We make early-learning toys and put them together on our own hand-assembly line, with electric screwdrivers, bench presses and a test station.
Parents ask us for a toy that moves as well as talks, so we need a dancing early learning toy robot for children of three and over.

1. Volume: 100,000 a year.
2. Eight keys on the chest each start a song or story. A key works at 2 N or less.
3. It dances standing on its own two feet, legs and arms moving, at about one step cycle a second. Its eyes light up.
4. A child can set the arms by hand, or hold any limb while it dances. Nothing breaks, and the limbs are still in step afterwards.
5. It stays standing on a 10° slope wherever the dance stops.
6. With the arms down it fits in 150 mm wide, 85 mm deep and 225 mm high. It weighs at most 350 g with cells.
7. It runs at 4.5 V on AA cells (LR6, up to 14.5 by 50.5 mm), draws 1.4 W in play and plays for 5 hours on a set.
8. The cells are reached only with a tool, the fastener stays with its cover, and a reversed cell does no harm.
9. It meets EN 71-1, ASTM F963 and IEC 62115. In particular: a 70 N pull on any limb, drops from 0.9 m, and no gap between moving parts that takes a 5 mm rod but not a 12 mm one.
10. Our line can build and test it in sub-assemblies, and open it again for repair.
11. Cost ex works: US$6 or less, without cells.

# The design

**What moves the toy**

1. **Size the drive on the heaviest toy allowed.** At 350 g the weight is 3.4 N. If one leg lifts all of it on a 2 mm crank, that takes 3.4 × 2 = 7 mN m. With friction I estimate 13 mN m at the hardest point of a step.

2. **One motor for all limbs.** Separate motors for the legs and the arms would make three, with a joint stall current of 3 × 0.35 = 1.05 A, more than the 1 A that the supply plug carries. They would also work against the cost aim. One 130-size motor does everything.

3. **Two cranks carry each leg.** With one crank and a fixed slot 25 mm above it, the leg would tilt as it steps. At the hip opening, 21 mm below the crank, a 2 mm throw would grow to 2 × 46/25 = 3.7 mm. Two equal cranks at 66 and 91 mm height, turning in step, keep the leg upright, so every point of it moves by only 2 mm each way.

4. **The finger gap sets the throw.** The shin enters an opening in the belly. The gap there grows to twice the throw plus the least gap of about 0.5 mm. A throw of 2 gives about 4.5 mm; 2.5 would give 5.5 mm and admit the 5 mm rod.

5. **The shoes roll against the lean.** The legs differ by up to 4 mm in height over a 59 mm stance, so the body leans 3.9°. A second link on each leg follows an eccentric of 1.1 mm throw. The 0.9 mm difference, on an 8.5 mm lever, rolls the shoe 6.1°. That is enough to take up the play and unload the shoe that slides.

6. **Spur gears, 48:1.** A worm at about 40% efficiency would give 0.59 × 48 × 0.4 = 11 mN m at full speed, so the motor would slow at the hardest point. Three spur stages (8:32, 12:36, 10:40) at about 65% give 18 mN m, and 2,900/48 = 60 rpm. The last pinion drives two 40-tooth wheels, one above and one below, which keeps the cranks in step. Acetal wheels run on nylon ones at each mesh, in greased plain bores.

7. **The clutch sits before both cranks.** A stalled motor could put 3.2 × 48 × 0.65 = 100 mN m on the crank, or 50 N at the leg. Slipping couplings at the hips would let the legs lose step. Instead, the 36-tooth wheel rides on six sloping dogs under a spring of 1.4 N, 1.7 N on the crest. It passes at an estimated 10 to 12 mN m, about 40 at the crank, and both cranks keep their timing.

8. **The legs swing the arms.** A pin on each leg runs in a fork 7.8 mm from the shoulder axis, which gives about ±15°. The arm grips its peg through an O-ring and slips on it when it is set by hand, up to stops at ±45°.

**What keeps it standing and whole**

9. **Cells in the back, not the head.** Three cells weigh 69 g. In the head they would sit 81 mm higher and raise the centre of mass by 69 × 81/364 = 15 mm. They lie across the back of the torso instead. With the centre of mass an estimated 90 mm up, a 10° slope shifts the weight line by 16 mm. The square heels reach at least 24 mm behind the hips, which also covers the few millimetres by which the cells pull the weight back.

10. **The leg link must take the pull.** 70 N sideways at the sole, 66 mm below the torso's guide pads, makes 4.6 N m. A flat strip 14 by 2.7 mm would see 4,600/17 = 270 MPa and break, so the link is a channel 14 mm wide and 7.3 mm deep in PA6-GF30. At the crank hole its section modulus is about 56 mm³, so it sees about 82 MPa, without the notch of the hole; the moist material bears about 110. Below 33 mm height the link is still the flat strip, which alone would see 70 × 31/17 = 128 MPa. In the shoulder peg, 70 N × 42.5 mm over 85 mm³ gives 35 MPa with the arm down. With the arm raised 45°, the pull also bends the peg across its slots: about 70 MPa, where acetal yields at about 65.

11. **Shells and lenses.** The shells are ABS, 1.8 mm thick in head and torso and 1.5 mm in the limbs. The clear blue visor, crown, ears and hands are polycarbonate. The cost aim spoke for SAN, but SAN is brittle, and a lens that breaks in a drop leaves sharp edges for small fingers. Polycarbonate takes drops better but costs more per kilo.

**What the child and the cells touch**

12. **One mat under eight keys.** Eight separate switches would need soldering and aligning. One silicone mat with carbon pills presses on comb contacts of the main board, whose voice chip plays through a 36 mm speaker. A key closes after half of its 1.1 mm travel, then its feet land on the board.

13. **A bay that refuses a reversed cell.** Ribs stand 0.7 mm proud beside each contact, so a plus pip reaches it and a flat end doesn't. The board adds a reverse guard and a 0.75 A fuse; play with the motor stalled draws 0.65 A. The door has a tab and one captive M2.5 screw in a brass insert.

14. **Leads stay off the cranks.** Slotted ribs and a fence hold the 0.9 mm leads of cells and motor; the others run up the hollow neck to speaker, lamps and switch. Three plugs of two, three and six ways join them to the board.

**Making 100,000 a year**

- Shells, keys, gears, cams and links: injection moulded. The shells part at the seam, with draft and with bosses along the pull.
- Shared tools: one cam serves four places, one shoe both legs, one sector key seven places.
- Key mat: pressed silicone with the pills laid in.
- Cell contacts: stamped steel, nickel-plated.
- Crankshafts: cut from drawn 3 mm hexagon bar, which drives the gears and cams without keys.
- Ankle pins and clutch shaft: cold headed.
- Springs: coiled from wire. Boards: FR4, with the parts soldered on.
- Bought: motor, speaker and its foam pad, switch, LEDs, plugs, O-rings, screws, the door's insert and screw retainer, gear pin and carbon pills.

**Assembly and service**

1. Stake the visor into the face and fit the lamps. Fit speaker and switch in the rear of the head, trap crown and ears, and close it.
2. Close each arm round its hand and shoulder peg; bond on cap and guard.
3. Fit motor, gears and clutch, then close the case. Hold both crank gears with 1.5 mm pins while the cams are pressed on.
4. Pin each shoe to its links, close the shin and hang the leg on the cams.
5. Screw the board over keys and mat.
6. Press the door insert and fit the cell contacts in the torso rear. Lay in arms, drive and head, plug in the leads and close it with five screws.
7. Fit cells and door; test every key.

For repair, the five torso screws open the body. Loops of 30 to 45 mm in the leads let the plugs be reached with it ajar.

**Check against the brief**

- Volume: each process suits 100,000 a year, but mould cavities (700,000 sector keys, 400,000 cams) and the hand line's time per toy have yet to be worked out.
- Eight keys: met. Force: estimated 1.5 N, to be tested.
- Dance: met by calculation, 60 cycles a minute at rated torque and somewhat faster at lighter load. Three LEDs light the eyes.
- Held limbs: to be tested. The slip torque depends on friction at the dogs and the O-ring.
- 10° slope: to be tested; the estimate is only a little over 10°.
- Size: met, about 136 wide, 75 deep and 200 high; the dance lifts it a few millimetres.
- Mass: missed. By their volumes the pieces come to about 295 g; with 69 g of cells that makes 364 g, 14 g too much, before leads and the parts on the boards. Which walls and ribs can be thinned, and still stand the pull and the drops, has to be worked out; the model doesn't have this yet.
- Supply: met, three AA cells. 4.5 V × 0.3 A = 1.35 W. Five hours need 1.5 Ah, to be tested.
- Cell access and reversed cells: met by door, ribs and guard.
- 70 N pull: not shown for the link, missed by the peg with the arm raised. The link's flanges must reach lower, or the foot link's share be calculated, and the peg's slots must shrink; ankle pins, foot links, joints and seams to be tested.
- Drops and the rest of the three standards: to be tested, the polycarbonate lenses included.
- Finger gaps: about 4.5 mm at the hips, close to the limit. Missed between hand and torso: 46.0 − 40.4 = 5.6 mm takes the 5 mm rod but not the 12 mm one, so one of the two must be reshaped; all moving gaps to be tried with the rods.
- Sub-assemblies and repair: met, head and drive can be tested through their own plugs, but the pressed cams hold the gear case shut, so the drive is changed whole.
- Cost: not costed; parts, tools and labour must be summed against US$6 before release. One motor, moulded bearings and shared tools serve it; the tougher lenses add to it.

One limit in the dance has yet to be judged by the buyer: the unloaded shoe slides, so the toy rocks and shuffles about 5 mm forward a turn instead of walking.

design.py (build123d, millimetres) builds the pieces and their assembly, and ends with product, the parts list, where each made piece names the folder of its shop programs. Its other words: bodies: what moves as one, the first standing still; joins: how the copies of a body hold; joints: a tree, each at 0 in the pose drawn; stops: copies that meet at the end of a range; loops: pins that close a linkage; couples: gears, screws, belts and cables; cables: drawn only; order: each copy with the way it comes from, and how far; show: about six seconds of the product at work; bends: pressed aside as the other moves; yearly: how many are made in a year; spec: the ratings, loads, sizes and flows of such a product; turn: leaves its place by turning; drives: what moves each axis; balances: it walks, flies, swims or balances. Part 1 of 3:

FILE: design.py
"""Dancing early-learning robot. One motor shuffles the legs, rolls the shoes and swings the arms; eight chest keys pick songs and stories.

Shells of torso, arms and legs keep their heights above the floor; "right" is the +x side. Gearbox pieces and links lie with their z along the cranks.
"""
import functools
import math

from build123d import *


FRONT, REAR = -1, 1  # the half shells part at y = 0
RIGHT, LEFT = 1, -1
FAR = 60  # past every shell
ACROSS = Plane.YZ.location  # turns a piece's z along the cranks
WALL, LIMB_WALL, RIB = 1.8, 1.5, 1.2
DRAFT, LEAST_DRAFT, WELL_DRAFT, BOSS_DRAFT = 0.7, 0.55, 0.8, 1
GATE_MARK = 0.5  # room for what a trimmed gate or sprue leaves standing
LEAD = 0.3  # lead-in of bores, pegs and journals
LINE_W, LINE_DEPTH = 1.25, 0.45  # panel lines, a V in section
LIP_H, LIP_IN, LIP_GAP = 1.2, 0.9, 0.08  # stepped lip in the seams
PILOT, CLEAR, BOSS_D, WELL_D, WELL_BORE, WELL_FLOOR = 1.8, 2.5, 4.4, 7.2, 5.0, 1.6  # for 2.3 mm tapping screws
SMALL_PILOT, SMALL_BOSS = 1.6, 4.2  # for 2 mm tapping screws
PEG_D, PEG_L, PEG_BOSS = 2.0, 2.5, {FRONT: 2.8, REAR: 4.0}  # locating pegs

# Head: x and z from its centre
HEAD_Z = 159
HEAD_PROFILE = [(0, 40), (21, 38.5), (33, 35.3), (41.5, 30), (48.6, 22.6), (51, 19.2)]  # x, half height
HEAD_OVAL = 0.9  # depth over height
HEAD_END, HEAD_END_WALL, HEAD_CHIN = 48.6, 3.1, -38.9
HEAD_SCREWS = [(s * x, z, y) for s in (1, -1) for x, z, y in ((19, 24, -15), (24, -24, -14))]  # x, z, where well meets boss
BROW, BROW_PROUD = [(19.2, 23), (32.6, 42.6), (47, 35.6)], 0.8  # a raised band over the visor and up both temples
BROW_FOOT = {FRONT: (27.4, 14.4), REAR: (32, 19.4)}  # behind, it runs over the sound holes
CHEEK, CHEEK_PROUD = [[(18.7, -8), (22.3, -23), (32, -41)], [(44.4, -37), (30.7, -22.6), (25.5, -8)]], 0.5  # inner and outer edge of a raised strap
CHEEK_BACK = 10  # how far the straps run on behind the seam
MOUTH, MOUTH_DEPTH = [(20, -17.2), (18, -25.8)], 0.6
VISOR = [(20.6, 16.5), (26.3, 24), (37.4, 17.7), (39, -5.3)]
VISOR_CHIN, VISOR_PROUD, VISOR_FLANGE = -13.1, 0.2, 1.5
VISOR_STAKES = [(s * x, z, y) for s in (1, -1) for x, z, y in ((12, 20, -26.6), (14, -15.3, -28.6))]  # x, z, seat
STAKE_D, STAKE_HEAD, STAKE_H, STAKE_PAD = 2.0, 3.6, 0.8, 5.0
CROWN_W, CROWN_L, CROWN_R, CROWN_PROUD, CROWN_FOOT = 41.4, 43, 3, 1.3, 28.2
CROWN_WING_Y, CROWN_WING_X, CROWN_WING_TOP = 5, 23, 35.3
EAR_PROFILE = [(21.6, 1.0), (18.6, 3.0), (14.2, 5.0), (7.5, 7.0), (0, 7.7)]  # half height, rise
EAR_R, EAR_FLANGE_R, EAR_FLANGE_T, EAR_RIB_Y, EAR_SEAT = 21.7, 23, 1.2, 12, -HEAD_END_WALL - 0.2
NECK_A, NECK_B, NECK_FLANGE, NECK_FLANGE_T = 10, 8, 2.5, 1.5  # oval spigot
LAMP_Y, LAMP_Z, LAMP_PITCH = -15.5, 3, 16.3  # face of the lamp board
LAMP_SCREWS = [(-5, 21.5), (5, 21.5)]
LAMP_BAR, LAMP_STEM = (42, 14), 17
LED_D, LED_H, LED_LEADS, LED_HOLE = 5, 8.6, 2.54, 0.9  # 5 mm lamp
SPEAKER_Y, SPEAKER_Z = 27, 3
SOUND_RINGS, SOUND_D = [(0, 1), (6, 6), (12, 12)], 2.6  # radius, holes
STRAP_PITCH, STRAP_W, STRAP_T = 48, 7, 1.8
SWITCH_Y, SWITCH_Z, SWITCH_PITCH, SWITCH_TRAVEL = 21.5, -24, 15, 3  # SS12F15 panel slide switch
SWITCH_BODY, SWITCH_PLATE, SWITCH_LEVER = (10.4, 5.7, 5), (19.5, 5.7, 0.4), (3, 3, 9)

# Torso
KEYPAD_Z = 81
TORSO_OUTLINE = [(0, 120.8), (14, 120.5), (24, 118.9), (29.7, 115.2), (33.6, 109.5), (36.7, 101), (39.8, 90), (41.3, 79), (40.4, 67.9), (36.3, 56.7), (30.3, 48.9), (22, 43.3), (13, 40.4), (0, 39.1)]
TORSO_DEPTH, TORSO_FULL = {FRONT: 37, REAR: 32}, {FRONT: 2.4, REAR: 2.6}
COLLAR_A, COLLAR_B, COLLAR_TOP = 24, 19, 119.9
TORSO_SCREWS = [(0, 46.5, -12), *[(s * x, z, y) for s in (1, -1) for x, z, y in ((21, 110.5, -11.5), (34.2, 81, -11))]]
CHEST_LINE = [(0, 105.3), (13.9, 105.3), (19.4, 109.2), (33, 107.9)]
BELLY_LINE = [(0, 43.9), (4, 44.1), (7.5, 44.7), (11.5, 46.3), (14.8, 48.9), (17.6, 53.3), (19.6, 58.5), (21.2, 64), (22.4, 69.2), (33.8, 75.6)]
HIP_PLAY, HIP_DEEPER, HIP_FULL = 0.5, 1.6, 2.8  # the opening follows the shin's path, so the gap never takes a 5 mm rod (EN 71-1, ASTM F963)

# Keypad: heights from the keys' seat toward the viewer
KEYS, KEY_R0, KEY_R1, KEY_GAP, CENTRE_KEY_D = 7, 11.3, 21.7, 2.4, 16.8
KEY_SEAT_Y, KEY_TOP, KEY_CURVE, KEY_EDGE, KEY_PLAY, KEY_TRAVEL = -30, 8.6, 66, 0.6, 0.2, 1.1
KEY_WALL, KEY_FLANGE, KEY_FLANGE_T, KEY_STEM, KEY_FOOT = 1.1, 0.9, 0.95, 2.2, 1.5
KEY_PITCH_R, CENTRE_FLANGE_R = (KEY_R0 + KEY_R1) / 2, CENTRE_KEY_D / 2 + 1
CENTRE_RIB_W, CENTRE_RIB_H = 1.3, 2.8  # it runs in a keyway of the chest, so the round key can't turn
MAT_D, MAT_T, MAT_H, MAT_VENT, MAT_HOLE = 49, 0.9, 3.2, 1.0, 2.4  # the domes lift the keys by 0.2
PILL_D, PILL_T, PILL_GAP = 2.6, 0.5, 0.7  # a key closes after half of its travel
BOARD_Y, BOARD_T, BOARD_W, BOARD_R, BOARD_HOLE = -27, 1.0, 48, 10, 2.2
BOARD_SCREWS = [(sx * 17.8, sz * 17.8) for sx in (1, -1) for sz in (1, -1)]
SOCKETS = {"J1": (2, 11.1, 18.5, 0), "J2": (6, -0.2, 18.5, 0), "J3": (3, 18.5, 5, 270)}  # supply, head, motor: ways, place and turn on the board, seen from behind
ZH_PITCH, ZH_OFFSET, ZH_DEPTH, ZH_HEIGHT, ZH_PLUG_H, ZH_MATED = 1.5, 1.3, 3.7, 5.65, 5, 7.3  # JST ZH, top entry

# Battery bay for three AA cells (IEC LR6)
CELL_D, CELL_L, CELL_PITCH, CELL_Y, CELL_Z = 14.3, 50.3, 15, 24.5, 78
BAY_X, BAY_Z0, BAY_Z1, BAY_FLOOR, BAY_RIM, BAY_WALL = 28, 54, 100.5, 17, 32, 1.5
SADDLE_X, SADDLE_Y, SADDLE_D = 13, 21.4, 14.55  # two ribs cradle the cells, and keep each plus pip between its guards
DOOR_T, DOOR_TAB_W, DOOR_TAB_L, DOOR_TAB_Y, DOOR_SCREW_Z, DOOR_PAD_Y, DOOR_CUP_D = 1.6, 12, 1.8, 30.1, 107, 29.5, 8.4
DOOR_SWING, DOOR_LAND = 20, 1  # the ledge over the tab slopes past this land, so the door swings open about its lower edge
DOOR_SEAT_Y, DOOR_SCREW_L, DOOR_SCREW_WAIST, DOOR_HOLE, DOOR_WELL = 31, 10, 6.5, 2.7, 4.2  # the screw lifts 4.7 on its waist, and is out of the insert after 3.6
RETAINER_D, RETAINER_BORE, RETAINER_T, RETAINER_Y = 6, 2, 0.3, 29  # its tongues snap in behind the thread when the screw is first driven, and keep it with the door
INSERT_D, INSERT_L, INSERT_Y = 3.5, 4, 24.6  # the standard hole of an M2.5 heat-set insert, blind at the foot of the well; its 4 mm knurl melts into the wall and isn't drawn
CONTACT_T, CONTACT_W, CONTACT_H, CONTACT_TAIL, CONTACT_BEND = 0.4, 6.4, 12.5, (3.2, 6.4), 0.4
POLE_GUARD = 0.7  # ribs stand this proud beside each contact: a plus pip reaches it, the flat end of a reversed cell doesn't (IEC 60086-5)
CELL_SPRING = dict(wire=0.45, outer=4.7, active_coils=4, free_length=9, fitted_length=2 * (BAY_X - CONTACT_T) - CELL_L)

# Gearbox: places are (y, z), levels are x
MODULE, SHIFT, BACKLASH = 0.5, 0.3, 0.1
MOTOR_TEETH, FIRST_WHEEL, SECOND_PINION, CLUTCH_TEETH, LAST_PINION, CRANK_TEETH = 8, 32, 12, 36, 10, 40
CRANK_AT = (0, 66)
CLUTCH_AT = (0, CRANK_AT[1] + MODULE * (LAST_PINION + CRANK_TEETH) / 2)
UPPER_AT = (0, 2 * CLUTCH_AT[1] - CRANK_AT[1])
COMPOUND_AT = (-MODULE * (SECOND_PINION + CLUTCH_TEETH) / 2, CLUTCH_AT[1])
MOTOR_WAY, MOTOR_TILT, MOTOR_CENTRES = 264, 100, MODULE * (MOTOR_TEETH + FIRST_WHEEL) / 2  # from the compound gear; line of its screws
MOTOR_AT = (COMPOUND_AT[0] + MOTOR_CENTRES * math.cos(math.radians(MOTOR_WAY)), COMPOUND_AT[1] + MOTOR_CENTRES * math.sin(math.radians(MOTOR_WAY)))
MOTOR_D, MOTOR_FLATS, MOTOR_L, MOTOR_TAIL, MOTOR_BOSS, MOTOR_BOSS_H, MOTOR_SHAFT_L, MOTOR_HOLES = 20.4, 15.4, 25.1, 2.1, 6.15, 1.6, 11.8, 12.4  # size 130
MOTOR_SCREW_X, MOTOR_SCREW_SEAT = 6.7, 4.4  # the heads are sunk clear of the first wheel
GEAR_PIN_X, GEAR_PIN_L = 6.6, 14  # it lies between blind seats in case and cover
PIN_D, PIN_PRESS, PIN_RUN, HEX_AF, HEX_PRESS, CRANKSHAFT_L = 2, 1.95, 2.15, 3, 2.94, 46
CASE_FACE, CASE_FLOOR, CASE_SEAM, CASE_ROOF, CASE_END, CASE_WALL = 5.4, 7, 12, 20.5, 22, 1.4
CASE_ROOM = [(11.5, 54.6), (11.5, 103.4), (-8, 103.4), (-21.2, 88), (-21.2, 54.6)]
CASE_SCREWS = [(9.7, 101.6), (-14.4, 93.2), (-19.4, 56.4)]
CASE_LUGS, LUG_Y, LUG_T, LUG_W = [49.6, 108.6], 2.2, 2.6, 6.6
LUG_SEAT = LUG_Y + LUG_T
CRADLE_X, STAY_Z, STAY_HALF = -18, 83.5, 1.0  # the third screw, through the web between the bearing tubes
CASE_SEATS = [*[(CASE_SEAM, z, LUG_SEAT) for z in CASE_LUGS], (CRADLE_X, STAY_Z, STAY_HALF)]  # x, z, y of the bosses in the torso
CASE_BOTTOM, CASE_TOP = CASE_ROOM[0][1] - CASE_WALL, CASE_ROOM[1][1] + CASE_WALL
CASE_WEBS = [(CASE_SEAM - 1.2, TORSO_OUTLINE[-1][1], CASE_LUGS[0]), (CASE_SEAM, CASE_TOP + 0.2, COLLAR_TOP)]  # x, foot, top: they carry the two bosses' load into belly and roof
CASE_REST_X = 8  # a rib of the front shell under the case
CLAMP_SLOT, CLAMP_H = 1.0, 2.3  # slotted ribs that hold the leads away from the cranks
PLUS_CLAMPS, MOTOR_CLAMP = (8, 18), (-13, 84, -1)  # x on the bay's back; y, z and tip on the gear case
FENCE_X, FENCE_Z = -18.7, (98.6, 108.4)  # it hangs from a screw well; the minus lead lies under it
PINION_X, STAGE_1, STAGE_2, STAGE_3 = (8.4, 12.7), (8.9, 11.3), (12.2, 14.6), (16.6, 18.9)
COMPOUND_END = STAGE_2[1] + 0.1  # the sprue's mark stands on this face, clear of the cover's boss
PINION_HUB_D, PINION_HUB_X, SMALL_LEAD = 5.4, 7.2, 0.15  # the hub keeps the pinion from splitting where the shaft enters
CRANK_RECESS = (6, 16, 1)  # hub, rim, depth
CRANK_HUB_D, CRANK_HUB_X, STEADY_D, STEADY_X = 5.2, 11.8, 4, 11.5  # a boss of the case stops the hub, and keeps the gear in mesh until the cams are on
TIMING_R, TIMING_D = 6.9, 1.6  # a 1.5 mm pin through case, gear and cover holds each crank in phase while its cams are pressed on
DOGS, DOG_H, DOG_R0, DOG_R1, DOG_FLANGE_D, DOG_FLANGE_T = 6, 0.6, 3.0, 4.8, 10.4, 1.5
CLUTCH_SHAFT_X, COLLAR_X, COLLAR_D, CLUTCH_SEAT_D, SPRING_GUIDE_D = (3.9, 21.9), (7.2, 8.3), 5.8, 2.8, 4.7
CLUTCH_BORE = CLUTCH_SEAT_D + PIN_RUN - PIN_D
CLUTCH_SHOULDER_X, GATE_RELIEF_D = STAGE_2[1] + GATE_MARK, 5.2  # the pinion's flange is sunk clear of the wheel's gate mark
CLUTCH_SPRING = dict(wire=0.4, outer=5.8, active_coils=3, free_length=6.4, fitted_length=STAGE_2[0] - COLLAR_X[1])  # 1.4 N seated, 1.7 N on the crest of the dogs
JOURNAL_D, JOURNAL_X, RUN = 5.5, STAGE_3[1] + GATE_MARK, 0.2  # the cam ends clear of the crank gear's sprue mark

# Cams and links
THROW, FOOT_THROW, CRANK_PIN_D, ECCENTRIC_D, YOKE_D, CAM_FACE = 2, 1.1, 5.4, 10, 14.6, CASE_END + 0.3
FOOT_SWING, ANKLE_ROLL = THROW - FOOT_THROW, 6.1  # the shoes roll against the body's lean of 3.9 degrees, and just far enough past the play to unload the one that slides
GATE_FLAT = 0.6  # it sinks the gate's mark under the eccentric's running face, on the side that doesn't push the yoke
GATE_FLAT_X = GATE_FLAT - FOOT_THROW - ECCENTRIC_D / 2
FOOT_LINK_X, LEG_LINK_X, CRANK_PIN_END, LINK_SCREW_L = (22.5, 24.9), (25.2, 27.9), 28.1, 4
LINK_HALF, LINK_WIDE, FOOT_LINK_HALF, LINK_PILOT, LINK_CHANNEL = 7, 8.5, 4.4, 1.95, 4
LINK_FLANGE = [(32.6, LEG_LINK_X[1]), (37, 32.5), (74, 32.5), (76.6, 29.9), (86.5, 29.9), (88.5, LEG_LINK_X[1])]  # z, x of the edge
LINK_RIB_Z, LINK_RIB_X = (70.5, 86.5), 29.9  # it stiffens the link where the flanges duck under a screw well
LINK_GUIDE_X, LINK_GUIDE_Z = LINK_FLANGE[1][1] + 0.4, (64.4, 68)
GUIDE_PEG, GUIDE_BOSS = (28, 3), (39, 4.8)  # height, diameter
ANKLE_X, ANKLE_Z, FOOT_LEVER, EYE_R, EYE_HALF = 29.5, 20, 8.5, 3, 5.8
ANKLE_PIN_L, ANKLE_PIN_HEAD, ANKLE_PIN_HOLE = 16, (3.6, 0.9), 1.98  # the knurl holds it; a tighter hole would split the cheek
SHOULDER_Z, ARM_PIN_Y, ARM_PIN_D, FORK_X, FORK_L = 100, -7.8, 3, (28.3, 30.1), 11.4
SHOULDER_PEG_D, SHOULDER_FLANGE_D, SHOULDER_PEG_END, SHOULDER_RIB = 10, 13, 47.2, 1.6
BEARING_X, PEG_CORES, PEG_CORE = FORK_X[1] + RUN, (32.2, 36.1, 40), (2.4, 4.4)  # the torso's rib round the peg; slots through the peg
ARM_FLANGE_X, RING_X, RING_GROOVE_D = (42.8, 44.2), (44.2, 46.2), 7.65  # the arm squeezes the ring by 15% and slips on it at about 35 mN m
RING_BORE, RING_CORD = 7.5, 1.5  # O-ring
ARM_SWING, ARM_RANGE, ARM_LUG_R, ARM_LUG_HALF = 15, 45, 8.4, 20  # degrees driven and by hand; the stop lug, its half width in degrees
ARM_LUG_X = BEARING_X + SHOULDER_RIB + 0.3  # when the arm is spread, the lug's end bears on the rib

# Right arm
SHOULDER_AT, SHOULDER_R, SHOULDER_DEPTH, SHOULDER_EDGE = (43, 100.4), 12.8, 9.5, 2
SHOULDER_FLAT, SHOULDER_LEAN, SHOULDER_RELIEF = 5.1, 17, 7  # the side that faces the torso; it falls away to front and rear, to swing clear
UPPER_ARM = [(52, 104), (46, 102), (42.6, 95), (43.5, 86), (50, 80), (58, 81), (61.9, 88), (61.2, 95.5), (58, 101.2)]
UPPER_ARM_AT, UPPER_ARM_DEPTH = (52, 92), 8
FOREARM = [(55, 91), (47, 90.2), (43.3, 86), (42, 78), (43, 69), (47, 61.5), (55, 59), (62, 62), (66, 68.6), (67.1, 77), (65.9, 85.4), (62, 90)]
FOREARM_AT, FOREARM_DEPTH, ARM_FULL = (54.6, 77), 12.5, 2.4
WRIST_AT, WRIST_SLOPE = (53.2, 67.3), 13
CAP_R, CAP_H, CAP_FLAT, CAP_PEGS = 10.7, 4.2, 3.9, [(3.3, 7.3), (3.3, -7.3)]  # the flat stands back with the shoulder's side
GUARD, GUARD_PROUD, GUARD_SUNK, GUARD_PEG = [(53.6, 73.8), (69, 66.9), (69, 86.5), (53.6, 83.2)], 0.75, 0.5, (58.8, 78.4)
GUARD_RIM, GUARD_RIM_PROUD = 1.4, 0.4  # a bead of the forearm frames the guard
GUARD_SLOTS, GUARD_SLOT, GUARD_SLOT_DEPTH = [(56.6, 78.4), (61, 78.2)], (2.4, 7), 0.3
HAND_D, HAND_L, HAND_FLANGE_D, HAND_FLANGE_T, HAND_KEY, HAND_SEAT = 14.4, 9.8, 16.6, 1.1, 3, LIMB_WALL + 0.2
ARM_SCREWS, ARM_PEGS = [(51.4, SHOULDER_Z, -0.5), (50.5, 80.5, -2)], [(58.6, 91), (62.5, 76)]

# Right leg: y from the middle of its stride
SHIN_ROWS = [(4, 7.2, 53.4, 21), (12, 6.7, 53.4, 20.8), (20.5, 6.8, 52.8, 20.2), (31, 8.9, 49.9, 18.2), (40.5, 13.6, 45.7, 14.6), (50.4, 17.6, 41.2, 11.6), (57, 19, 36.9, 10.3), (62, 19.6, 35.6, 10.2)]  # z, x0, x1, half depth
SHIN_FULL, SHIN_TOP, SHIN_HEM = 2.7, [(14, 44.5), (18, 49.6), (22.6, 49.6), (25, 55), (31, 60)], [(5, 12.3), (51, 7.6)]  # the top stays inside the belly all through a step
INSTEP = {FRONT: [(7.8, 11), (12.4, 21.4), (17.4, 25.8), (29.5, 28.8)], REAR: [(7.8, 11), (8.8, 13.3), (11.6, 14.6), (29.5, 14.9)]}  # inner half of the arch over the shoe
INSTEP_OUTER = 51.7  # its outer foot, which clears the shoe as that rolls
INSTEP_LANDS = {  # depth and z, at the inner and at the outer foot: the wall ends in a land where the arch meets it at a glancing angle
    FRONT: ([(6.8, 12), (13.5, 19.5), (17, 22)], [(9, 12), (13.5, 18.5), (17, 21)]),
    REAR: ([(6.5, 12), (11, 14), (15, 14.4)], [(9, 11.5), (11.8, 13.4), (14, 13.8)]),
}
KNEE_PLATE, KNEE_PROUD = (30.2, 11.2, 30.4, 42.8), 1.2  # x, half width, foot, top
SHIN_BEADS = [[(8.8, 18.5), (12.4, 24.4), (17.6, 28.5)], [(42.6, 28), (47, 24)]]
SHIN_LOUVRES = [((39.6, 44.2), (43, 45.4)), ((42.2, 38), (45.8, 39.2)), ((44.4, 32.8), (48, 34)), ((14, 39.2), (18.2, 37.8)), ((11, 33.6), (16, 31.8))]
ANKLE_DISC, ANKLE_DISC_Z = [(12.8, 46), (12.2, 50), (7.3, 56.2), (5.6, 56.4), (5, 57.7), (0, 58)], 19.2  # radius, x
HUB_R, DIMPLE_R, DIMPLE_DEPTH = ANKLE_DISC[-2][0], 3.2, 0.8  # the hollow in the middle of the disc
SHIN_RIBS, SHIN_SCREW, SHIN_PEGS = [31.2, 45.2], (36.8, 38.2, -4), [(16, 32.4), (44.4, 32.4)]
SHOE_W, SHOE_TOE, SHOE_R, SHOE_BAND, SHOE_EDGE, SHOE_DRAFT = 41.6, -35, 18.5, 11.5, 2.2, 3
SHOE_HEEL, HEEL_R = 26, 9  # square enough to stand on a 10 degree slope wherever the dance stops
TOE_CAP, TOE_CAP_Y, TOE_CAP_L = [(0, 27.6), (9, 26.4), (15.4, 21.8), (18.2, 15), (18.5, 8), (14, -1), (0, -4)], -10.5, 22
CLEVIS_Y, CLEVIS_HALF, CLEVIS_TOP = (6, 8), 12, 23.6
SOLE_T, SOLE_INSET, SOLE_WELL, SOLE_SCREWS = 1.5, 1.1, 3.6, [-1, 17]
SOLE_HEEL = SHOE_HEEL - SOLE_INSET - 0.4  # a flat keeps the gate's mark clear of the shoe's rim

# Speaker, 36 mm
SPEAKER_D = 36  # outside diameter
SPEAKER_H = 5.5  # depth over all
SPEAKER_RIM = 2.4  # width of the gasket on the rim
SPEAKER_RIM_H = 0.7  # gasket thickness
SPEAKER_TRAY = 3  # basket depth, rim to floor
SPEAKER_FLOOR = 29  # diameter of the basket's floor
SPEAKER_CUP = 16  # magnet cup diameter
SPEAKER_VENT = 3  # vents in the floor
SPEAKER_PAD, PAD_SQUEEZE = (12, 6, 2), 0.6  # foam between magnet and strap
STRAP_Y = SPEAKER_Y - SPEAKER_H - SPEAKER_PAD[2] + PAD_SQUEEZE


def polygon(points, radius=0):
    area = sum(a[0] * b[1] - b[0] * a[1] for a, b in zip(points, [*points[1:], points[0]]))
    face = Face(Wire.make_polygon(points if area > 0 else points[::-1]))
    return face.fillet_2d(radius, face.vertices()) if radius else face


def oblong(u0, u1, v0, v1, radius=0):
    return polygon([(u0, v0), (u1, v0), (u1, v1), (u0, v1)], radius)


def disc(d, u=0, v=0):
    return Pos(u, v) * Face(Wire.make_circle(d / 2))


def oval(a, b):
    return Face(Wire.make_ellipse(a, b))


def hexagon(flats):
    return polygon([polar(flats / math.sqrt(3), 30 + 60 * k) for k in range(6)])


def polar(r, angle, about=(0, 0)):
    return about[0] + r * math.cos(math.radians(angle)), about[1] + r * math.sin(math.radians(angle))


def fan(r, start, end, about):
    """A sector of a circle, counter-clockwise from start to end."""
    a, b, c = [polar(r, angle, about) for angle in (start, (start + end) / 2, end)]
    return Face(Wire([Edge.make_line(about, a), Edge.make_three_point_arc(a, b, c), Edge.make_line(c, about)]))


def flipped(points, about=0):
    """The mirror image of a row of points, run the other way."""
    return [(2 * about - u, v) for u, v in points[::-1]]


def grown(face, by):
    outline = Face(face.outer_wire().offset_2d(by))
    return outline if outline.normal_at().Z > 0 else -outline


def rise(face, z0, z1, draft=0):
    """An outline drawn from z0 to z1, narrowing by the draft."""
    way = (0, 0, abs(z1 - z0))
    solid = Solid.extrude_taper(face, way, draft) if draft else Solid.extrude(face, way)
    return Pos(0, 0, z0) * (solid if z1 > z0 else solid.mirror(Plane.XY))


def prism(face, y0, y1, draft=0):
    """An outline in x and z drawn from y0 to y1."""
    return Rot(90, 0, 0) * rise(face, -y0, -y1, draft)


def rod(face, x0, x1, draft=0):
    """An outline in y and z drawn from x0 to x1."""
    return ACROSS * rise(face, x0, x1, draft)


def stud(u, v, d, z0, z1, draft=0):
    """A round boss or hole, d across at z0; it widens toward z1 by the draft."""
    place, length = Plane((u, v, z0), x_dir=(0.6, 0.8, 0), z_dir=(0, 0, z1 - z0)), abs(z1 - z0)
    return Solid.make_cone(d / 2, d / 2 + length * math.tan(math.radians(draft)), length, place) if draft else Solid.make_cylinder(d / 2, length, place)


def post(x, z, d, y0, y1, draft=0):
    """The same along y."""
    return Rot(90, 0, 0) * stud(x, z, d, -y0, -y1, draft)


def peg(u, v, d, z0, z1):
    """A round peg with a lead-in at its tip, z1."""
    solid = stud(u, v, d, z0, z1)
    return solid.chamfer(LEAD, None, solid.edges().filter_by(GeomType.CIRCLE).sort_by_distance((u, v, z1))[:1])


def seam_peg(x, z):
    """It stands out of a front shell into the rear one."""
    return Rot(90, 0, 0) * peg(x, z, PEG_D, 1, -PEG_L)


def lead_in(u, v, d, z, way, size=LEAD):
    """The chamfer at the mouth of a bore that runs from z up (1) or down (-1)."""
    return stud(u, v, d + 2 * size, z, z + way * (size + 0.1), -45)


def block(x0, x1, y0, y1, z0, z1):
    return Solid.make_box(abs(x1 - x0), abs(y1 - y0), abs(z1 - z0), Plane((min(x0, x1), min(y0, y1), min(z0, z1))))


def web(x0, x1, z0, z1, y0, y1):
    """A rib of that section at its edge y0, thickening toward its root y1."""
    more = abs(y1 - y0) * math.tan(math.radians(LEAST_DRAFT))
    return prism(oblong(min(x0, x1) - more, max(x0, x1) + more, min(z0, z1) - more, max(z0, z1) + more), y1, y0, LEAST_DRAFT)


def turned(profile):
    return Solid.revolve(Plane.XZ * polygon(profile), 360, Axis.Z)


def stretched(solid, x=1, y=1):
    return solid.transform_geometry(Matrix([[x, 0, 0, 0], [0, y, 0, 0], [0, 0, 1, 0], [0, 0, 0, 1]]))


def on_side(front_half, side):
    return front_half if side == FRONT else front_half.mirror(Plane.XZ)


def handed(right_piece, hand, plane=Plane.YZ):
    return right_piece if hand == RIGHT else right_piece.mirror(plane)


def outline(points, inset, count):
    """Even points on the closed curve through the given ones, moved inward."""
    curve = Edge.make_spline(points, periodic=True)
    turn = 1 if Face(Wire([curve])).normal_at().Z > 0 else -1
    return [curve @ (k / count) + Vector(0, 0, turn).cross(curve % (k / count)) * inset for k in range(count)]


def dome(points, centre, depth, full, inset=0, count=28):
    """A front half body: its outline at y = 0 shrinks toward the centre along a superellipse, and leans in from the start for draft."""
    rim, middle = outline(points, inset, count), Vector(centre)
    sections = []
    for angle in (0, 7, 15, 24, 33, 42, 51, 60, 69, 77, 83, 88):
        c, s = math.cos(math.radians(angle)), math.sin(math.radians(angle))
        reach = (c**full + s**full) ** (-1 / full)
        size = reach * c * (1 - 0.012 * s * c)
        curve = Edge.make_spline([middle + (p - middle) * size for p in rim], periodic=True, parameters=list(range(count + 1)))
        sections.append(Plane.XZ.offset((depth - inset) * reach * s) * Wire([curve]))
    return Solid.make_loft(sections)


def past_seam(side, features):
    """What bosses, wells and pegs reach over into the other half."""
    over = block(-2 * FAR, 2 * FAR, 0, -side * FAR, -FAR, 4 * FAR)
    return [(f & over).solid() for f in features if min(side * v.Y for v in f.vertices()) < -0.01]


def panel_line(body, points, smooth=False, width=LINE_W, depth=LINE_DEPTH):
    """A V groove in the body's surface, along a line given as seen from the front; where the line runs off the edge, the groove goes on past the seam."""
    surface = max(body.faces(), key=lambda f: f.area)
    path = Edge.make_spline(points) if smooth else Wire.make_polygon(points, close=False)
    count = round(path.length / 0.6)
    met = lambda start, way: surface.find_intersection_points(Axis(start, way))[:1]
    hits = [met((p.X, -FAR, p.Y), (0, 1, 0)) for p in (path @ (k / count) for k in range(count + 1))]
    line = [hit[0][0] for hit in hits if hit]
    line = [Vector(line[0].X, 2, line[0].Z)] * (not hits[0]) + line + [Vector(line[-1].X, 2, line[-1].Z)] * (not hits[-1])
    curve = Wire.make_polygon(line, close=False)
    count = max(round(curve.length / 2.2), 3)
    spots = [curve @ (k / count) for k in range(count + 1)]
    sections = []
    for before, spot, after in zip([spots[0], *spots], spots, [*spots[1:], spots[-1]]):
        out = surface.normal_at(spot)
        spot = met(spot + out * 3, -out)[0][0]
        across = out.cross(after - before).normalized() * width
        sections.append(Wire.make_polygon([spot - out * depth, spot + out * depth + across, spot + out * depth - across]))
    return Solid.make_loft(sections)


def relief(body, face, bevel):
    """A patch of a front half body inside an outline, with bevelled edges."""
    patch = (body & prism(face, 0, -FAR)).solid()
    skin = patch.faces().filter_by(GeomType.BSPLINE).sort_by(SortBy.AREA)[-1]
    return patch.chamfer(bevel, None, [edge for edge in skin.edges() if (edge @ 0.5).Y < -0.1])


def hollow(body, face, bevel):
    """All that lies in front of a body inside an outline, with bevelled edges: it cuts a recess."""
    tool = (prism(face, -FAR, -5) - body).solid()
    return tool.chamfer(bevel, None, tool.faces().filter_by(GeomType.BSPLINE).sort_by(SortBy.AREA)[-1].edges())


def mirrored(solids):
    return [*solids, *[solid.mirror(Plane.YZ) for solid in solids]]


def seam_face(half):
    """The outline of a half body at the seam, in x and z."""
    face = Plane.XZ.to_local_coords(min(half.faces().filter_by(Plane.XZ), key=lambda f: abs(f.center().Y)))
    return face if face.normal_at().Z > 0 else -face


def lip(skin):
    return prism(seam_face(skin(FRONT, LIP_IN)), 0, -LIP_H) - prism(seam_face(skin(FRONT, WALL - 0.1)), 1, -2 * LIP_H)


def rebate(skin):
    return prism(seam_face(skin(FRONT, LIP_IN - LIP_GAP)), 1, -LIP_H - 0.15)


def screw_boss(x, z, y):
    return post(x, z, BOSS_D, y, -FAR, BOSS_DRAFT)


def screw_well(x, z, y):
    return post(x, z, WELL_D, y, FAR, WELL_DRAFT)


def well_bore(x, z, y, more=0):
    return post(x, z, WELL_BORE + 2 * more, y + WELL_FLOOR - more, FAR, WELL_DRAFT)


def pilot(x, z, y0, y1, d=PILOT):
    return post(x, z, d + 0.05, y0, y1, -DRAFT)


# The skin: each body as one solid, or the room inside it


@functools.cache
def head_body(inset=0):
    """The whole head, an oval barrel about x."""
    points = [*flipped(HEAD_PROFILE[1:]), *HEAD_PROFILE]
    curve = Edge.make_spline(points)
    points = [Vector(p) + curve.tangent_at(Vector(p)).cross(Vector(0, 0, inset)) for p in points]
    a, b = points[0], points[-1]
    profile = Face(Wire([Edge.make_spline(points), *Wire.make_polygon([b, (b.X, 0), (a.X, 0), a], close=False).edges()]))
    high = HEAD_PROFILE[0][1]
    return stretched(Solid.revolve(profile, 360, Axis.X), y=(high * HEAD_OVAL - inset) / (high - inset))


@functools.cache
def head_skin(side, inset=0):
    """Half the head, with flat ends for the ear caps and a flat chin."""
    end = HEAD_END - (HEAD_END_WALL if inset == WALL else inset)
    return on_side((head_body(inset) & prism(oblong(-end, end, HEAD_CHIN + inset, FAR), 0, -FAR, LEAST_DRAFT)).solid(), side)


@functools.cache
def torso_body(side, inset=0):
    return on_side(dome(TORSO_OUTLINE + flipped(TORSO_OUTLINE[1:-1]), (0, KEYPAD_Z), TORSO_DEPTH[side], TORSO_FULL[side], inset, 28), side)


@functools.cache
def torso_skin(side, inset=0):
    """Half the torso with its collar."""
    collar = rise(oval(COLLAR_A - inset, COLLAR_B - inset), COLLAR_TOP - 10, COLLAR_TOP + 2)
    under_deck = prism(oblong(-FAR, FAR, 0, COLLAR_TOP - inset), 0, side * FAR, LEAST_DRAFT)
    return ((torso_body(side, inset) + (collar & block(-FAR, FAR, 0, side * FAR, 0, 3 * FAR))) & under_deck).solid()


def shoulder_frame():
    return Pos(SHOULDER_AT[0], 0, SHOULDER_AT[1]) * Rot(0, -SHOULDER_LEAN, 0)


def wrist_frame():
    return Pos(WRIST_AT[0], 0, WRIST_AT[1]) * Rot(0, WRIST_SLOPE, 0)


@functools.cache
def forearm_body(inset=0):
    return dome(FOREARM, FOREARM_AT, FOREARM_DEPTH, ARM_FULL, inset, 20)


@functools.cache
def arm_skin(side, inset=0):
    """Half the right arm: shoulder barrel, upper arm and forearm."""
    barrel = Rot(0, 0, 180) * stud(0, 0, 2 * (SHOULDER_R - inset), 0, SHOULDER_DEPTH - inset, -1.5)
    barrel = Rot(90, 0, 0) * barrel.fillet(max(SHOULDER_EDGE - inset, 0.6), barrel.edges().group_by(Axis.Z)[-1])
    shoulder = shoulder_frame() * (barrel & prism(oblong(inset - SHOULDER_FLAT, FAR, -FAR, FAR), 0, -SHOULDER_R, SHOULDER_RELIEF))
    upper = dome(UPPER_ARM, UPPER_ARM_AT, UPPER_ARM_DEPTH, 2.1, inset, 16)
    forearm = forearm_body(inset) & wrist_frame() * prism(oblong(-FAR, FAR, inset, FAR), 0, -FAR, DRAFT)
    return on_side((shoulder + upper + forearm).solid(), side)


def leg_curve(z, x0, x1, depth, full, past=0):
    """The front of a level section through the right leg; it ends that far past the seam."""
    mid, half, points = (x0 + x1) / 2, (x1 - x0) / 2, []
    for angle in range(0, 181, 15):
        c, s = math.cos(math.radians(angle)), math.sin(math.radians(angle))
        reach = (abs(c) ** full + abs(s) ** full) ** (-1 / full)
        points.append(Vector(mid + half * reach * c * (1 - 0.015 * s * abs(c)), past - (depth + past) * reach * s, z))
    step = (points[1] - points[0]).length
    return Edge.make_spline(points, [(-0.015 * step, -step, 0), (-0.015 * step, step, 0)], parameters=list(range(len(points))), scale=False)


@functools.cache
def shin_body(inset=0):
    """The front of the right shin, lofted through level sections that end just past the seam."""
    sections = []
    for z, x0, x1, depth in SHIN_ROWS:
        lean = 1 + 0.15 * (45 < z < 60)  # the wall stays even where the outer side slopes
        curve = leg_curve(z, x0 + inset, x1 - inset * lean, depth - inset, SHIN_FULL, 0.5)
        sections.append(Wire([curve, Edge.make_line(curve @ 1, curve @ 0)]))
    return Solid.make_loft(sections)


@functools.cache
def hip_opening():
    """The room that the top of the right shin sweeps in the belly."""
    curves = [leg_curve(z + THROW, x0 - 2 * HIP_PLAY, x1 + 1.5 * HIP_PLAY, depth + HIP_DEEPER + HIP_PLAY, HIP_FULL) for z, x0, x1, depth in SHIN_ROWS[2:]]
    room = Solid.make_loft([Wire([curve, curve.mirror(Plane.XZ)]) for curve in curves])
    return (room & block(0, FAR, -FAR, FAR, SHIN_RIBS[0], LINK_GUIDE_Z[0] - 1)).solid()


def instep(side, more=0):
    """The arch that the shin leaves over the shoe."""
    a, b, c, top = [(x - more, z + more) for x, z in INSTEP[side][:3]] + [(ANKLE_X, INSTEP[side][3][1] + more)]
    d, e, f = *flipped([b, c], ANKLE_X), (INSTEP_OUTER + more, a[1])
    legs = Wire.make_polygon([a, (a[0], 0), (f[0], 0), f], close=False).edges()
    face = Face(Wire([*legs, *[Edge.make_three_point_arc(*arc) for arc in ((f, e, d), (d, top, c), (c, b, a))]]))
    return face if face.normal_at().Z > 0 else -face


def instep_lands(side):
    """What is cut back from the two feet of the arch, to leave their edges blunt."""
    cuts = []
    for line, x in zip(INSTEP_LANDS[side], (0, FAR)):
        corners = [(line[0][0], 0), *line, (line[-1][0], 0)]
        cuts.append(rod(polygon([(side * depth, z) for depth, z in corners]), ANKLE_X, x))
    return cuts


def about_ankle(profile):
    return Pos(0, 0, ANKLE_DISC_Z) * Rot(0, 90, 0) * Rot(0, 0, 90) * turned(profile)


def ankle_dimple():
    face = ANKLE_DISC[-1][1]
    return about_ankle([(0, face - DIMPLE_DEPTH), (DIMPLE_R - 0.4, face - DIMPLE_DEPTH + 0.1), (DIMPLE_R, face), (0, face + 0.1)])


@functools.cache
def shin_skin(side, inset=0):
    """Half the right shin with its ankle disc; it is open at the top and over the shoe."""
    boss = [(max(r - inset, 0), x - inset - DIMPLE_DEPTH * (inset > 0 and r <= HUB_R)) for r, x in ANKLE_DISC]
    ankle = about_ankle([(0, boss[0][1]), *boss])
    if not inset:
        ankle -= ankle_dimple()
    past = 2 * (inset == LIMB_WALL)  # the room runs on through the openings
    (a, b), top = SHIN_HEM, [(x - past / 2, z + past * 0.8) for x, z in SHIN_TOP]
    side_view = polygon([(a[0], a[1] - past), (b[0], b[1] - past), (FAR, b[1] - past), (FAR, top[-1][1]), *top[::-1], (a[0], top[0][1])])
    shin = shin_body(inset) + ankle
    if not past:
        shin -= prism(instep(side, 0.3), -FAR / 2, 1, DRAFT)
    return on_side((shin & prism(side_view, 0, -FAR / 2, DRAFT)).solid(), side)


def shoe_plan(inset=0):
    plan = oblong(inset - SHOE_W / 2, SHOE_W / 2 - inset, SHOE_TOE + inset, SHOE_HEEL - inset)
    plan = plan.fillet_2d(SHOE_R - inset, plan.vertices().group_by(Axis.Y)[0])
    return plan.fillet_2d(HEEL_R - inset, plan.vertices().group_by(Axis.Y)[-1])


@functools.cache
def shoe_skin(inset=0):
    """A shoe about the middle of its sole: the band and the toe cap."""
    band = rise(shoe_plan(inset), 0, SHOE_BAND - inset, SHOE_DRAFT)
    band = band.fillet(max(SHOE_EDGE - inset, 0.7), band.faces().sort_by(Axis.Z)[-1].edges())
    foot = SHOE_BAND - 3.5
    cap = Pos(0, TOE_CAP_Y + 1, 0) * dome(TOE_CAP + flipped(TOE_CAP[1:-1]), (0, foot), TOE_CAP_L + 1, 2.5, inset, 24)
    return (band + (cap & rise(oblong(-FAR, FAR, -FAR, TOE_CAP_Y - inset), foot + 0.5, FAR, 2))).solid()


def visor_outline(more=0):
    corners = [*flipped(VISOR), *VISOR]
    edges = [*Wire.make_polygon(corners, close=False).edges(), Edge.make_three_point_arc(corners[-1], (0, VISOR_CHIN), corners[0])]
    face = Face(Wire(edges))
    face = face if face.normal_at().Z > 0 else -face
    face = face.fillet_2d(1.8, face.vertices())
    return grown(face, more) if more else face


def crown_plan(more=0):
    w, l = CROWN_W / 2 + more, CROWN_L / 2 + more
    face = polygon([(w + 0.1, 0), (w - 0.15, l), (0.15 - w, l), (-w - 0.1, 0), (0.15 - w, -l), (w - 0.15, -l)])  # its sides have the head's draft
    return face.fillet_2d(CROWN_R + more, [v for v in face.vertices() if abs(v.Y) > 1])


def ear_line(inset=0):
    r = EAR_PROFILE[0][0]
    return Edge.make_spline([((r - inset) * u / r, v - inset * (1 - 0.6 * (u / r) ** 2)) for u, v in EAR_PROFILE], [(-3, 2.2), (-1, 0)])


def sector(more=0):
    """The top one of the seven ring keys."""
    half = 180 / KEYS
    tip = (KEY_GAP / 2 - more) / math.sin(math.radians(half))
    wedge = polygon([(0, tip), polar(30, 90 - half, (0, tip)), polar(30, 90 + half, (0, tip))])
    face = ((disc(2 * (KEY_R1 + more)) - disc(2 * (KEY_R0 - more))) & wedge).face()
    return face.fillet_2d(max(1.3 + more, 0.4), face.vertices())


def key_crown(inset=0):
    return Pos(0, 0, KEY_TOP - KEY_CURVE) * Rot(90, 0, 0) * Rot(0, 0, -90) * Solid.make_sphere(KEY_CURVE - inset)


# Head


def neck_tube(side, a, b, z0, z1):
    return rise(oval(a, b), z0, z1) & block(-FAR, FAR, 0, side * FAR, -FAR, FAR)


NECK_FOOT = COLLAR_TOP - WALL - 0.2 - NECK_FLANGE_T - HEAD_Z


def head_notches():
    """The openings that straddle the seam: ears, crown and neck."""
    ear = Rot(0, 90, 0) * rise(oval(EAR_R + 0.15, EAR_R * HEAD_OVAL + 0.15), HEAD_END - HEAD_END_WALL - 0.6, 2 * FAR)
    return [*mirrored([ear]), rise(crown_plan(0.15), CROWN_FOOT, 2 * FAR), rise(oval(NECK_A - WALL, NECK_B - WALL), -2 * FAR, HEAD_CHIN + 2 * WALL)]


def head_bands(side):
    """The brow and the two cheek straps; the brow runs on over the back."""
    inner, outer = CHEEK
    strap = Face(Wire([Edge.make_three_point_arc(*inner), Edge.make_line(inner[-1], outer[0]), Edge.make_three_point_arc(*outer), Edge.make_line(outer[-1], inner[0])]))
    edge = [*BROW, BROW_FOOT[side]]
    brow = relief(head_skin(FRONT, -BROW_PROUD), polygon(edge + flipped(edge), 2.5), BROW_PROUD + 0.4)
    cheek = relief(head_skin(FRONT, -CHEEK_PROUD), strap, CHEEK_PROUD + 0.4)
    if side == REAR:
        cheek = (cheek & block(0, FAR, 1, -CHEEK_BACK, -FAR, 0)).solid()
    return [on_side(band, side) for band in (brow, *mirrored([cheek]))]


def head_half(side, features):
    """What the two head shells share: wall, bands, lip, neck and the seats of the caps."""
    ear_rib = HEAD_END - HEAD_END_WALL - EAR_FLANGE_T - 0.45
    ribs = [web(s * (ear_rib - RIB), s * ear_rib, -25, 25, side * EAR_RIB_Y, side * 30) for s in (1, -1)]  # behind the ears' flanges
    ribs += [web(s * 5, s * 13.4, CROWN_FOOT - 0.1 - RIB, CROWN_FOOT - 0.1, side * 17, side * 30) for s in (1, -1)]  # under the crown
    with BuildPart() as half:
        add([head_skin(side), *head_bands(side)])
        if side == FRONT:
            add(hollow(head_skin(FRONT, MOUTH_DEPTH), polygon(MOUTH + flipped(MOUTH), 1.4), MOUTH_DEPTH + 0.2), mode=Mode.SUBTRACT)
        add(neck_tube(side, NECK_A, NECK_B, NECK_FOOT + NECK_FLANGE_T / 2, HEAD_CHIN + 1))
        add(neck_tube(side, NECK_A + NECK_FLANGE, NECK_B + NECK_FLANGE, NECK_FOOT - 1, HEAD_CHIN) & prism(oblong(-FAR, FAR, NECK_FOOT, NECK_FOOT + NECK_FLANGE_T), 0, side * FAR / 2, DRAFT))
        add(head_skin(side, WALL).cut(*ribs, *features), mode=Mode.SUBTRACT)
        if side == FRONT:
            add(rebate(head_skin), mode=Mode.SUBTRACT)
        else:
            add([lip(head_skin), *past_seam(side, features)])
        add(head_notches(), mode=Mode.SUBTRACT)
    return half.part


def make_head_front(staked=True):
    tall = 0 if staked else STAKE_H * (STAKE_HEAD / STAKE_D) ** 2
    bosses = [screw_boss(*s) for s in HEAD_SCREWS] + [post(x, z, SMALL_BOSS, LAMP_Y, -FAR, BOSS_DRAFT) for x, z in LAMP_SCREWS]
    with BuildPart() as shell:
        add(head_half(FRONT, bosses + [post(x, z, STAKE_D, y + tall, -FAR) for x, z, y in VISOR_STAKES]))
        holes = [pilot(x, z, y, y - 10) for x, z, y in HEAD_SCREWS] + [pilot(x, z, LAMP_Y, LAMP_Y - 12.4, SMALL_PILOT) for x, z in LAMP_SCREWS]
        add([prism(visor_outline(0.15), -10, -FAR), *holes], mode=Mode.SUBTRACT)
        if staked:  # heads formed hot over the visor's ears
            add([post(x, z, STAKE_HEAD, y, y + STAKE_H) for x, z, y in VISOR_STAKES])
    return shell.part


def sound_holes():
    return [post(*polar(r, 360 * k / n, (0, SPEAKER_Z)), SOUND_D, SPEAKER_Y + 0.5, FAR) for r, n in SOUND_RINGS for k in range(n)]


def make_head_rear():
    seat = SPEAKER_D / 2
    lever_x, lever_z = (SWITCH_LEVER[0] + SWITCH_TRAVEL) / 2 + 0.5, SWITCH_LEVER[1] / 2 + 0.5
    with BuildPart() as shell:
        features = [screw_well(*s) for s in HEAD_SCREWS]
        features += [post(0, SPEAKER_Z, 2 * seat - 0.4, SPEAKER_Y, 40, BOSS_DRAFT) - post(0, SPEAKER_Z, 2 * seat - 3, SPEAKER_Y, 40, -BOSS_DRAFT)]
        for angle in (45, 135, 225, 315):  # lugs that centre the speaker
            features += [Pos(0, 0, SPEAKER_Z) * Rot(0, angle, 0) * (web(seat - 0.8, seat + 1.4, -0.9, 0.9, SPEAKER_Y - 2, 40) - post(0, 0, 2 * seat + 0.3, SPEAKER_Y - 3, SPEAKER_Y))]
        features += [post(s * STRAP_PITCH / 2, SPEAKER_Z, BOSS_D, STRAP_Y, FAR, BOSS_DRAFT) for s in (1, -1)]
        features += [post(s * SWITCH_PITCH / 2, SWITCH_Z, SMALL_BOSS, SWITCH_Y, FAR, BOSS_DRAFT) for s in (1, -1)]
        add(head_half(REAR, features))
        holes = [well_bore(*s) for s in HEAD_SCREWS] + [post(x, z, CLEAR, y, y + 2) for x, z, y in HEAD_SCREWS]
        holes += [pilot(s * STRAP_PITCH / 2, SPEAKER_Z, STRAP_Y, STRAP_Y + 9.5) for s in (1, -1)]
        holes += [pilot(s * SWITCH_PITCH / 2, SWITCH_Z, SWITCH_Y, SWITCH_Y + 5.2, SMALL_PILOT) for s in (1, -1)]
        add(holes + sound_holes() + [prism(oblong(-lever_x, lever_x, SWITCH_Z - lever_z, SWITCH_Z + lever_z, 0.5), SWITCH_Y, FAR)], mode=Mode.SUBTRACT)
    return shell.part


def make_visor():  # its fine diffusing pattern is the texture of the core
    flange = visor_outline(VISOR_FLANGE).fuse(*[disc(STAKE_PAD + 1, x, z) for x, z, y in VISOR_STAKES]).face()
    behind = head_body(WALL + 1.05) & prism(oblong(-43, 43, -20, 28), 0, -FAR)
    with BuildPart() as visor:
        add(head_body(-VISOR_PROUD) & prism(visor_outline(), -12, -FAR))
        add(head_body(WALL + 0.05) & prism(flange, -10, -FAR))
        add(behind.cut(*[post(x, z, STAKE_PAD, y, -FAR) for x, z, y in VISOR_STAKES]), mode=Mode.SUBTRACT)
        add([post(x, z, STAKE_D + 0.2, -10, -FAR) for x, z, y in VISOR_STAKES], mode=Mode.SUBTRACT)
    return visor.part


def crown_room(inset):
    top = head_body(inset - CROWN_PROUD) & block(-30, 30, -FAR, FAR, CROWN_FOOT - 3, FAR)
    return (top & rise(crown_plan(-inset), CROWN_FOOT - bool(inset), 45, DRAFT)).solid()


def make_crown():
    with BuildPart() as crown:
        add(crown_room(0))
        fillet(crown.faces().sort_by(Axis.Z)[-1].edges(), 0.8)
        for s in (1, -1):  # wings that lie under the head's wall
            add([rise(oblong(s * (CROWN_W / 2 - 1), s * CROWN_WING_X, y - 0.7, y + 0.7), CROWN_FOOT, CROWN_WING_TOP, DRAFT) for y in (CROWN_WING_Y, -CROWN_WING_Y)])
        add(crown_room(LIMB_WALL), mode=Mode.SUBTRACT)
    return crown.part


def make_ear():
    """An oval cap along z, from the end of the head; its long axis is x."""
    seat, outer, inner = EAR_SEAT, ear_line(), ear_line(LIMB_WALL)
    foot = seat - EAR_FLANGE_T
    with BuildPart() as ear:
        with BuildSketch(Plane.XZ):
            with BuildLine():
                add([outer, inner])
                Polyline(outer @ 0, (EAR_R, seat), (EAR_FLANGE_R, seat), (EAR_FLANGE_R, foot), (EAR_R - LIMB_WALL + 0.05, foot), inner @ 0)  # flange
                Line(outer @ 1, inner @ 1)
            make_face()
        revolve(axis=Axis.Z)
        scale(by=(1, HEAD_OVAL, 1), about=(0, 0, 0))
    return ear.part

def make_speaker_strap():
    with BuildPart() as strap:
        with BuildSketch():
            SlotCenterToCenter(STRAP_PITCH, STRAP_W)
            with GridLocations(STRAP_PITCH, 0, 2, 1):
                Circle(CLEAR / 2, mode=Mode.SUBTRACT)
        extrude(amount=STRAP_T)
    return strap.part


LAMP_PADS = [(-3, LAMP_Z + 10), (3, LAMP_Z + 10)]
WIRE_HOLE = 1.0


def lamp_outline():
    (w, h), top = LAMP_BAR, LAMP_SCREWS[0][1] + 3.5
    half = [(w / 2, LAMP_Z - h / 2), (w / 2, LAMP_Z + h / 2), (LAMP_STEM / 2, LAMP_Z + h / 2), (LAMP_STEM / 2, top)]
    return polygon(half + flipped(half), 1.5)


def make_lamp_board():
    with BuildPart() as board:
        with BuildSketch():
            add(lamp_outline())
            with Locations(*LAMP_SCREWS):
                Circle(BOARD_HOLE / 2, mode=Mode.SUBTRACT)
            with Locations(*[(k * LAMP_PITCH + s * LED_LEADS / 2, LAMP_Z) for k in (-1, 0, 1) for s in (1, -1)]):
                Circle(LED_HOLE / 2, mode=Mode.SUBTRACT)
            with Locations(*LAMP_PADS):
                Circle(WIRE_HOLE / 2, mode=Mode.SUBTRACT)
        extrude(amount=BOARD_T)
    return board.part


# Torso


def keypad_frame():
    return Pos(0, KEY_SEAT_Y, KEYPAD_Z) * Rot(90, 0, 0)


def key_turns():
    return [Rot(0, 0, 360 * k / KEYS) for k in range(KEYS)]


def torso_notches():
    """The openings that straddle the seam: neck, shoulders and hips."""
    shoulder = rod(disc(SHOULDER_PEG_D + RUN, 0, SHOULDER_Z), FORK_X[0], 2 * FAR)
    swing = rod(fan(ARM_LUG_R + 0.3, 90 - ARM_RANGE - ARM_LUG_HALF, 90 + ARM_RANGE + ARM_LUG_HALF, (0, SHOULDER_Z)), ARM_LUG_X - RUN, 2 * FAR)  # its ends stop the arm's lug
    neck = rise(oval(NECK_A + 0.15, NECK_B + 0.15), COLLAR_TOP - 2 * WALL, 4 * FAR)
    return [*mirrored([hip_opening(), shoulder + swing]), neck]


def torso_half(side, features, outside=()):
    """What the two torso shells share: wall, lip, the bearings of the shoulders and the guides of the leg links; the front also gets its panel lines."""
    x, foot = BEARING_X, SHOULDER_Z - SHOULDER_PEG_D / 2 - 2.8
    bearing = web(x, x + SHOULDER_RIB, foot, SHOULDER_Z + 14, 0, side * 30) + web(x, FAR, foot, foot + RIB, 0, side * 30)
    low, high = LINK_GUIDE_Z
    guide = web(LINK_GUIDE_X, LINK_GUIDE_X + RIB, low, high, 0, side * 30) + web(LINK_GUIDE_X + RIB / 2, FAR, (low + high - RIB) / 2, (low + high + RIB) / 2, 0, side * 30)
    ribs = mirrored([bearing, guide])
    with BuildPart() as half:
        add([torso_skin(side), *outside])
        if side == FRONT:
            add([panel_line(torso_body(side), flipped(line[1:]) + line) for line in (CHEST_LINE, BELLY_LINE)], mode=Mode.SUBTRACT)
        add(torso_skin(side, WALL).cut(*ribs, *features), mode=Mode.SUBTRACT)
        if side == FRONT:
            add(rebate(torso_skin), mode=Mode.SUBTRACT)
        else:
            add([lip(torso_skin), *past_seam(side, features)])
        add(torso_notches(), mode=Mode.SUBTRACT)
    return half.part


def key_holes():
    hole = rise(sector(KEY_PLAY + 0.1), KEY_TOP + 1, -0.01, LEAST_DRAFT)
    return [keypad_frame() * h for h in (*[turn * hole for turn in key_turns()], stud(0, 0, CENTRE_KEY_D + 2 * KEY_PLAY, -0.01, KEY_TOP + 1, LEAST_DRAFT))]


def keyway():
    half = CENTRE_RIB_W / 2 + 0.15
    return keypad_frame() * rise(oblong(-half, half, -CENTRE_FLANGE_R - 0.5, 1 - CENTRE_KEY_D / 2), -0.01, CENTRE_RIB_H + 0.15)


def make_torso_front():
    press_y, well_r = BOARD_Y - MAT_T + 0.1, KEY_R1 + KEY_FLANGE + 0.35
    with BuildPart() as shell:
        guide = post(0, KEYPAD_Z, MAT_D - 0.6, press_y, -40, BOSS_DRAFT) - post(0, KEYPAD_Z, 2 * well_r, KEY_SEAT_Y, 0)  # guides the keys and presses the mat's rim
        bosses = [screw_boss(*s) for s in TORSO_SCREWS] + [post(x, KEYPAD_Z + z, SMALL_BOSS, BOARD_Y, -FAR, BOSS_DRAFT) for x, z in BOARD_SCREWS]
        rest = web(CASE_REST_X - RIB / 2, CASE_REST_X + RIB / 2, TORSO_OUTLINE[-1][1], CASE_BOTTOM - 0.3, -2, -30)
        add(torso_half(FRONT, [guide, rest, *bosses]))
        add([pilot(x, z, y, y - 9.5) for x, z, y in TORSO_SCREWS], mode=Mode.SUBTRACT)
        for x, z in BOARD_SCREWS:  # these pilots end in a cone, to keep clear of the chest's face
            add([pilot(x, KEYPAD_Z + z, BOARD_Y, BOARD_Y - 3.9, SMALL_PILOT), post(x, KEYPAD_Z + z, SMALL_PILOT - 0.1, BOARD_Y - 3.9, BOARD_Y - 4.5, -40)], mode=Mode.SUBTRACT)
        add([*key_holes(), keyway()], mode=Mode.SUBTRACT)
    return shell.part


def bay_outline(more=0, radius=0):
    return oblong(-BAY_X - more, BAY_X + more, BAY_Z0 - more, BAY_Z1 + more, radius)


def bay(more=0):
    """The room for the cells, or with more, the way into its walls."""
    return web(-BAY_X - more, BAY_X + more, BAY_Z0 - more, BAY_Z1 + more, BAY_FLOOR - more, BAY_RIM + 10)


def tab_pocket():
    roof, half, foot, knee = DOOR_TAB_Y + 0.1, DOOR_TAB_W / 2 + 0.3, BAY_Z0 - DOOR_TAB_L - 0.5, BAY_Z0 - DOOR_TAB_L + DOOR_LAND - 0.2
    side_view = polygon([(0, foot - 1), (roof, foot - 1), (roof, knee), polar(2, 90 - DOOR_SWING - 3, (roof, knee)), (0, BAY_Z0 + 1)])
    return prism(oblong(-half, half, foot, BAY_Z0 + 0.4), BAY_FLOOR - 2, BAY_RIM, LEAST_DRAFT) & rod(side_view, -FAR, FAR)


CELLS = [(RIGHT, CELL_Z + CELL_PITCH), (LEFT, CELL_Z), (RIGHT, CELL_Z - CELL_PITCH)]  # the side of the plus pole, height
# Contacts: side, height of the middle, width. Top cell minus is the supply's minus; bottom cell plus is its plus.
CONTACTS = [(LEFT, CELL_Z + CELL_PITCH, CONTACT_W), (RIGHT, CELL_Z + CELL_PITCH / 2, CONTACT_W + CELL_PITCH), (LEFT, CELL_Z - CELL_PITCH / 2, CONTACT_W + CELL_PITCH), (RIGHT, CELL_Z - CELL_PITCH, CONTACT_W)]


def contact_seat(hand, z, width):
    """The two guard ribs beside a contact, and the lips at their feet that hold its edges."""
    face, wall = hand * (BAY_X - CONTACT_T - POLE_GUARD), hand * (BAY_X + 0.5)
    ribs = [web(face, wall, z + s * (width / 2 + 0.2), z + s * (width / 2 + 0.2 + RIB), CELL_Y + 4, BAY_FLOOR - 0.5) for s in (1, -1)]
    lips = [block(face, hand * (BAY_X - CONTACT_T - 0.1), BAY_FLOOR - 0.5, BAY_FLOOR + 2.8, z + s * (width / 2 - 0.7), z + s * (width / 2 + 0.5)) for s in (1, -1)]
    return ribs + lips


def pole_marks():
    """Plus and minus on the bay's floor, at the ends of each cell."""
    bar = lambda x, z, w, h: prism(oblong(x - w / 2, x + w / 2, z - h / 2, z + h / 2), BAY_FLOOR - 0.5, BAY_FLOOR + 0.25)
    return [bar(s * 18, z, 5, 1) for hand, z in CELLS for s in (1, -1)] + [bar(hand * 18, z, 1, 5) for hand, z in CELLS]
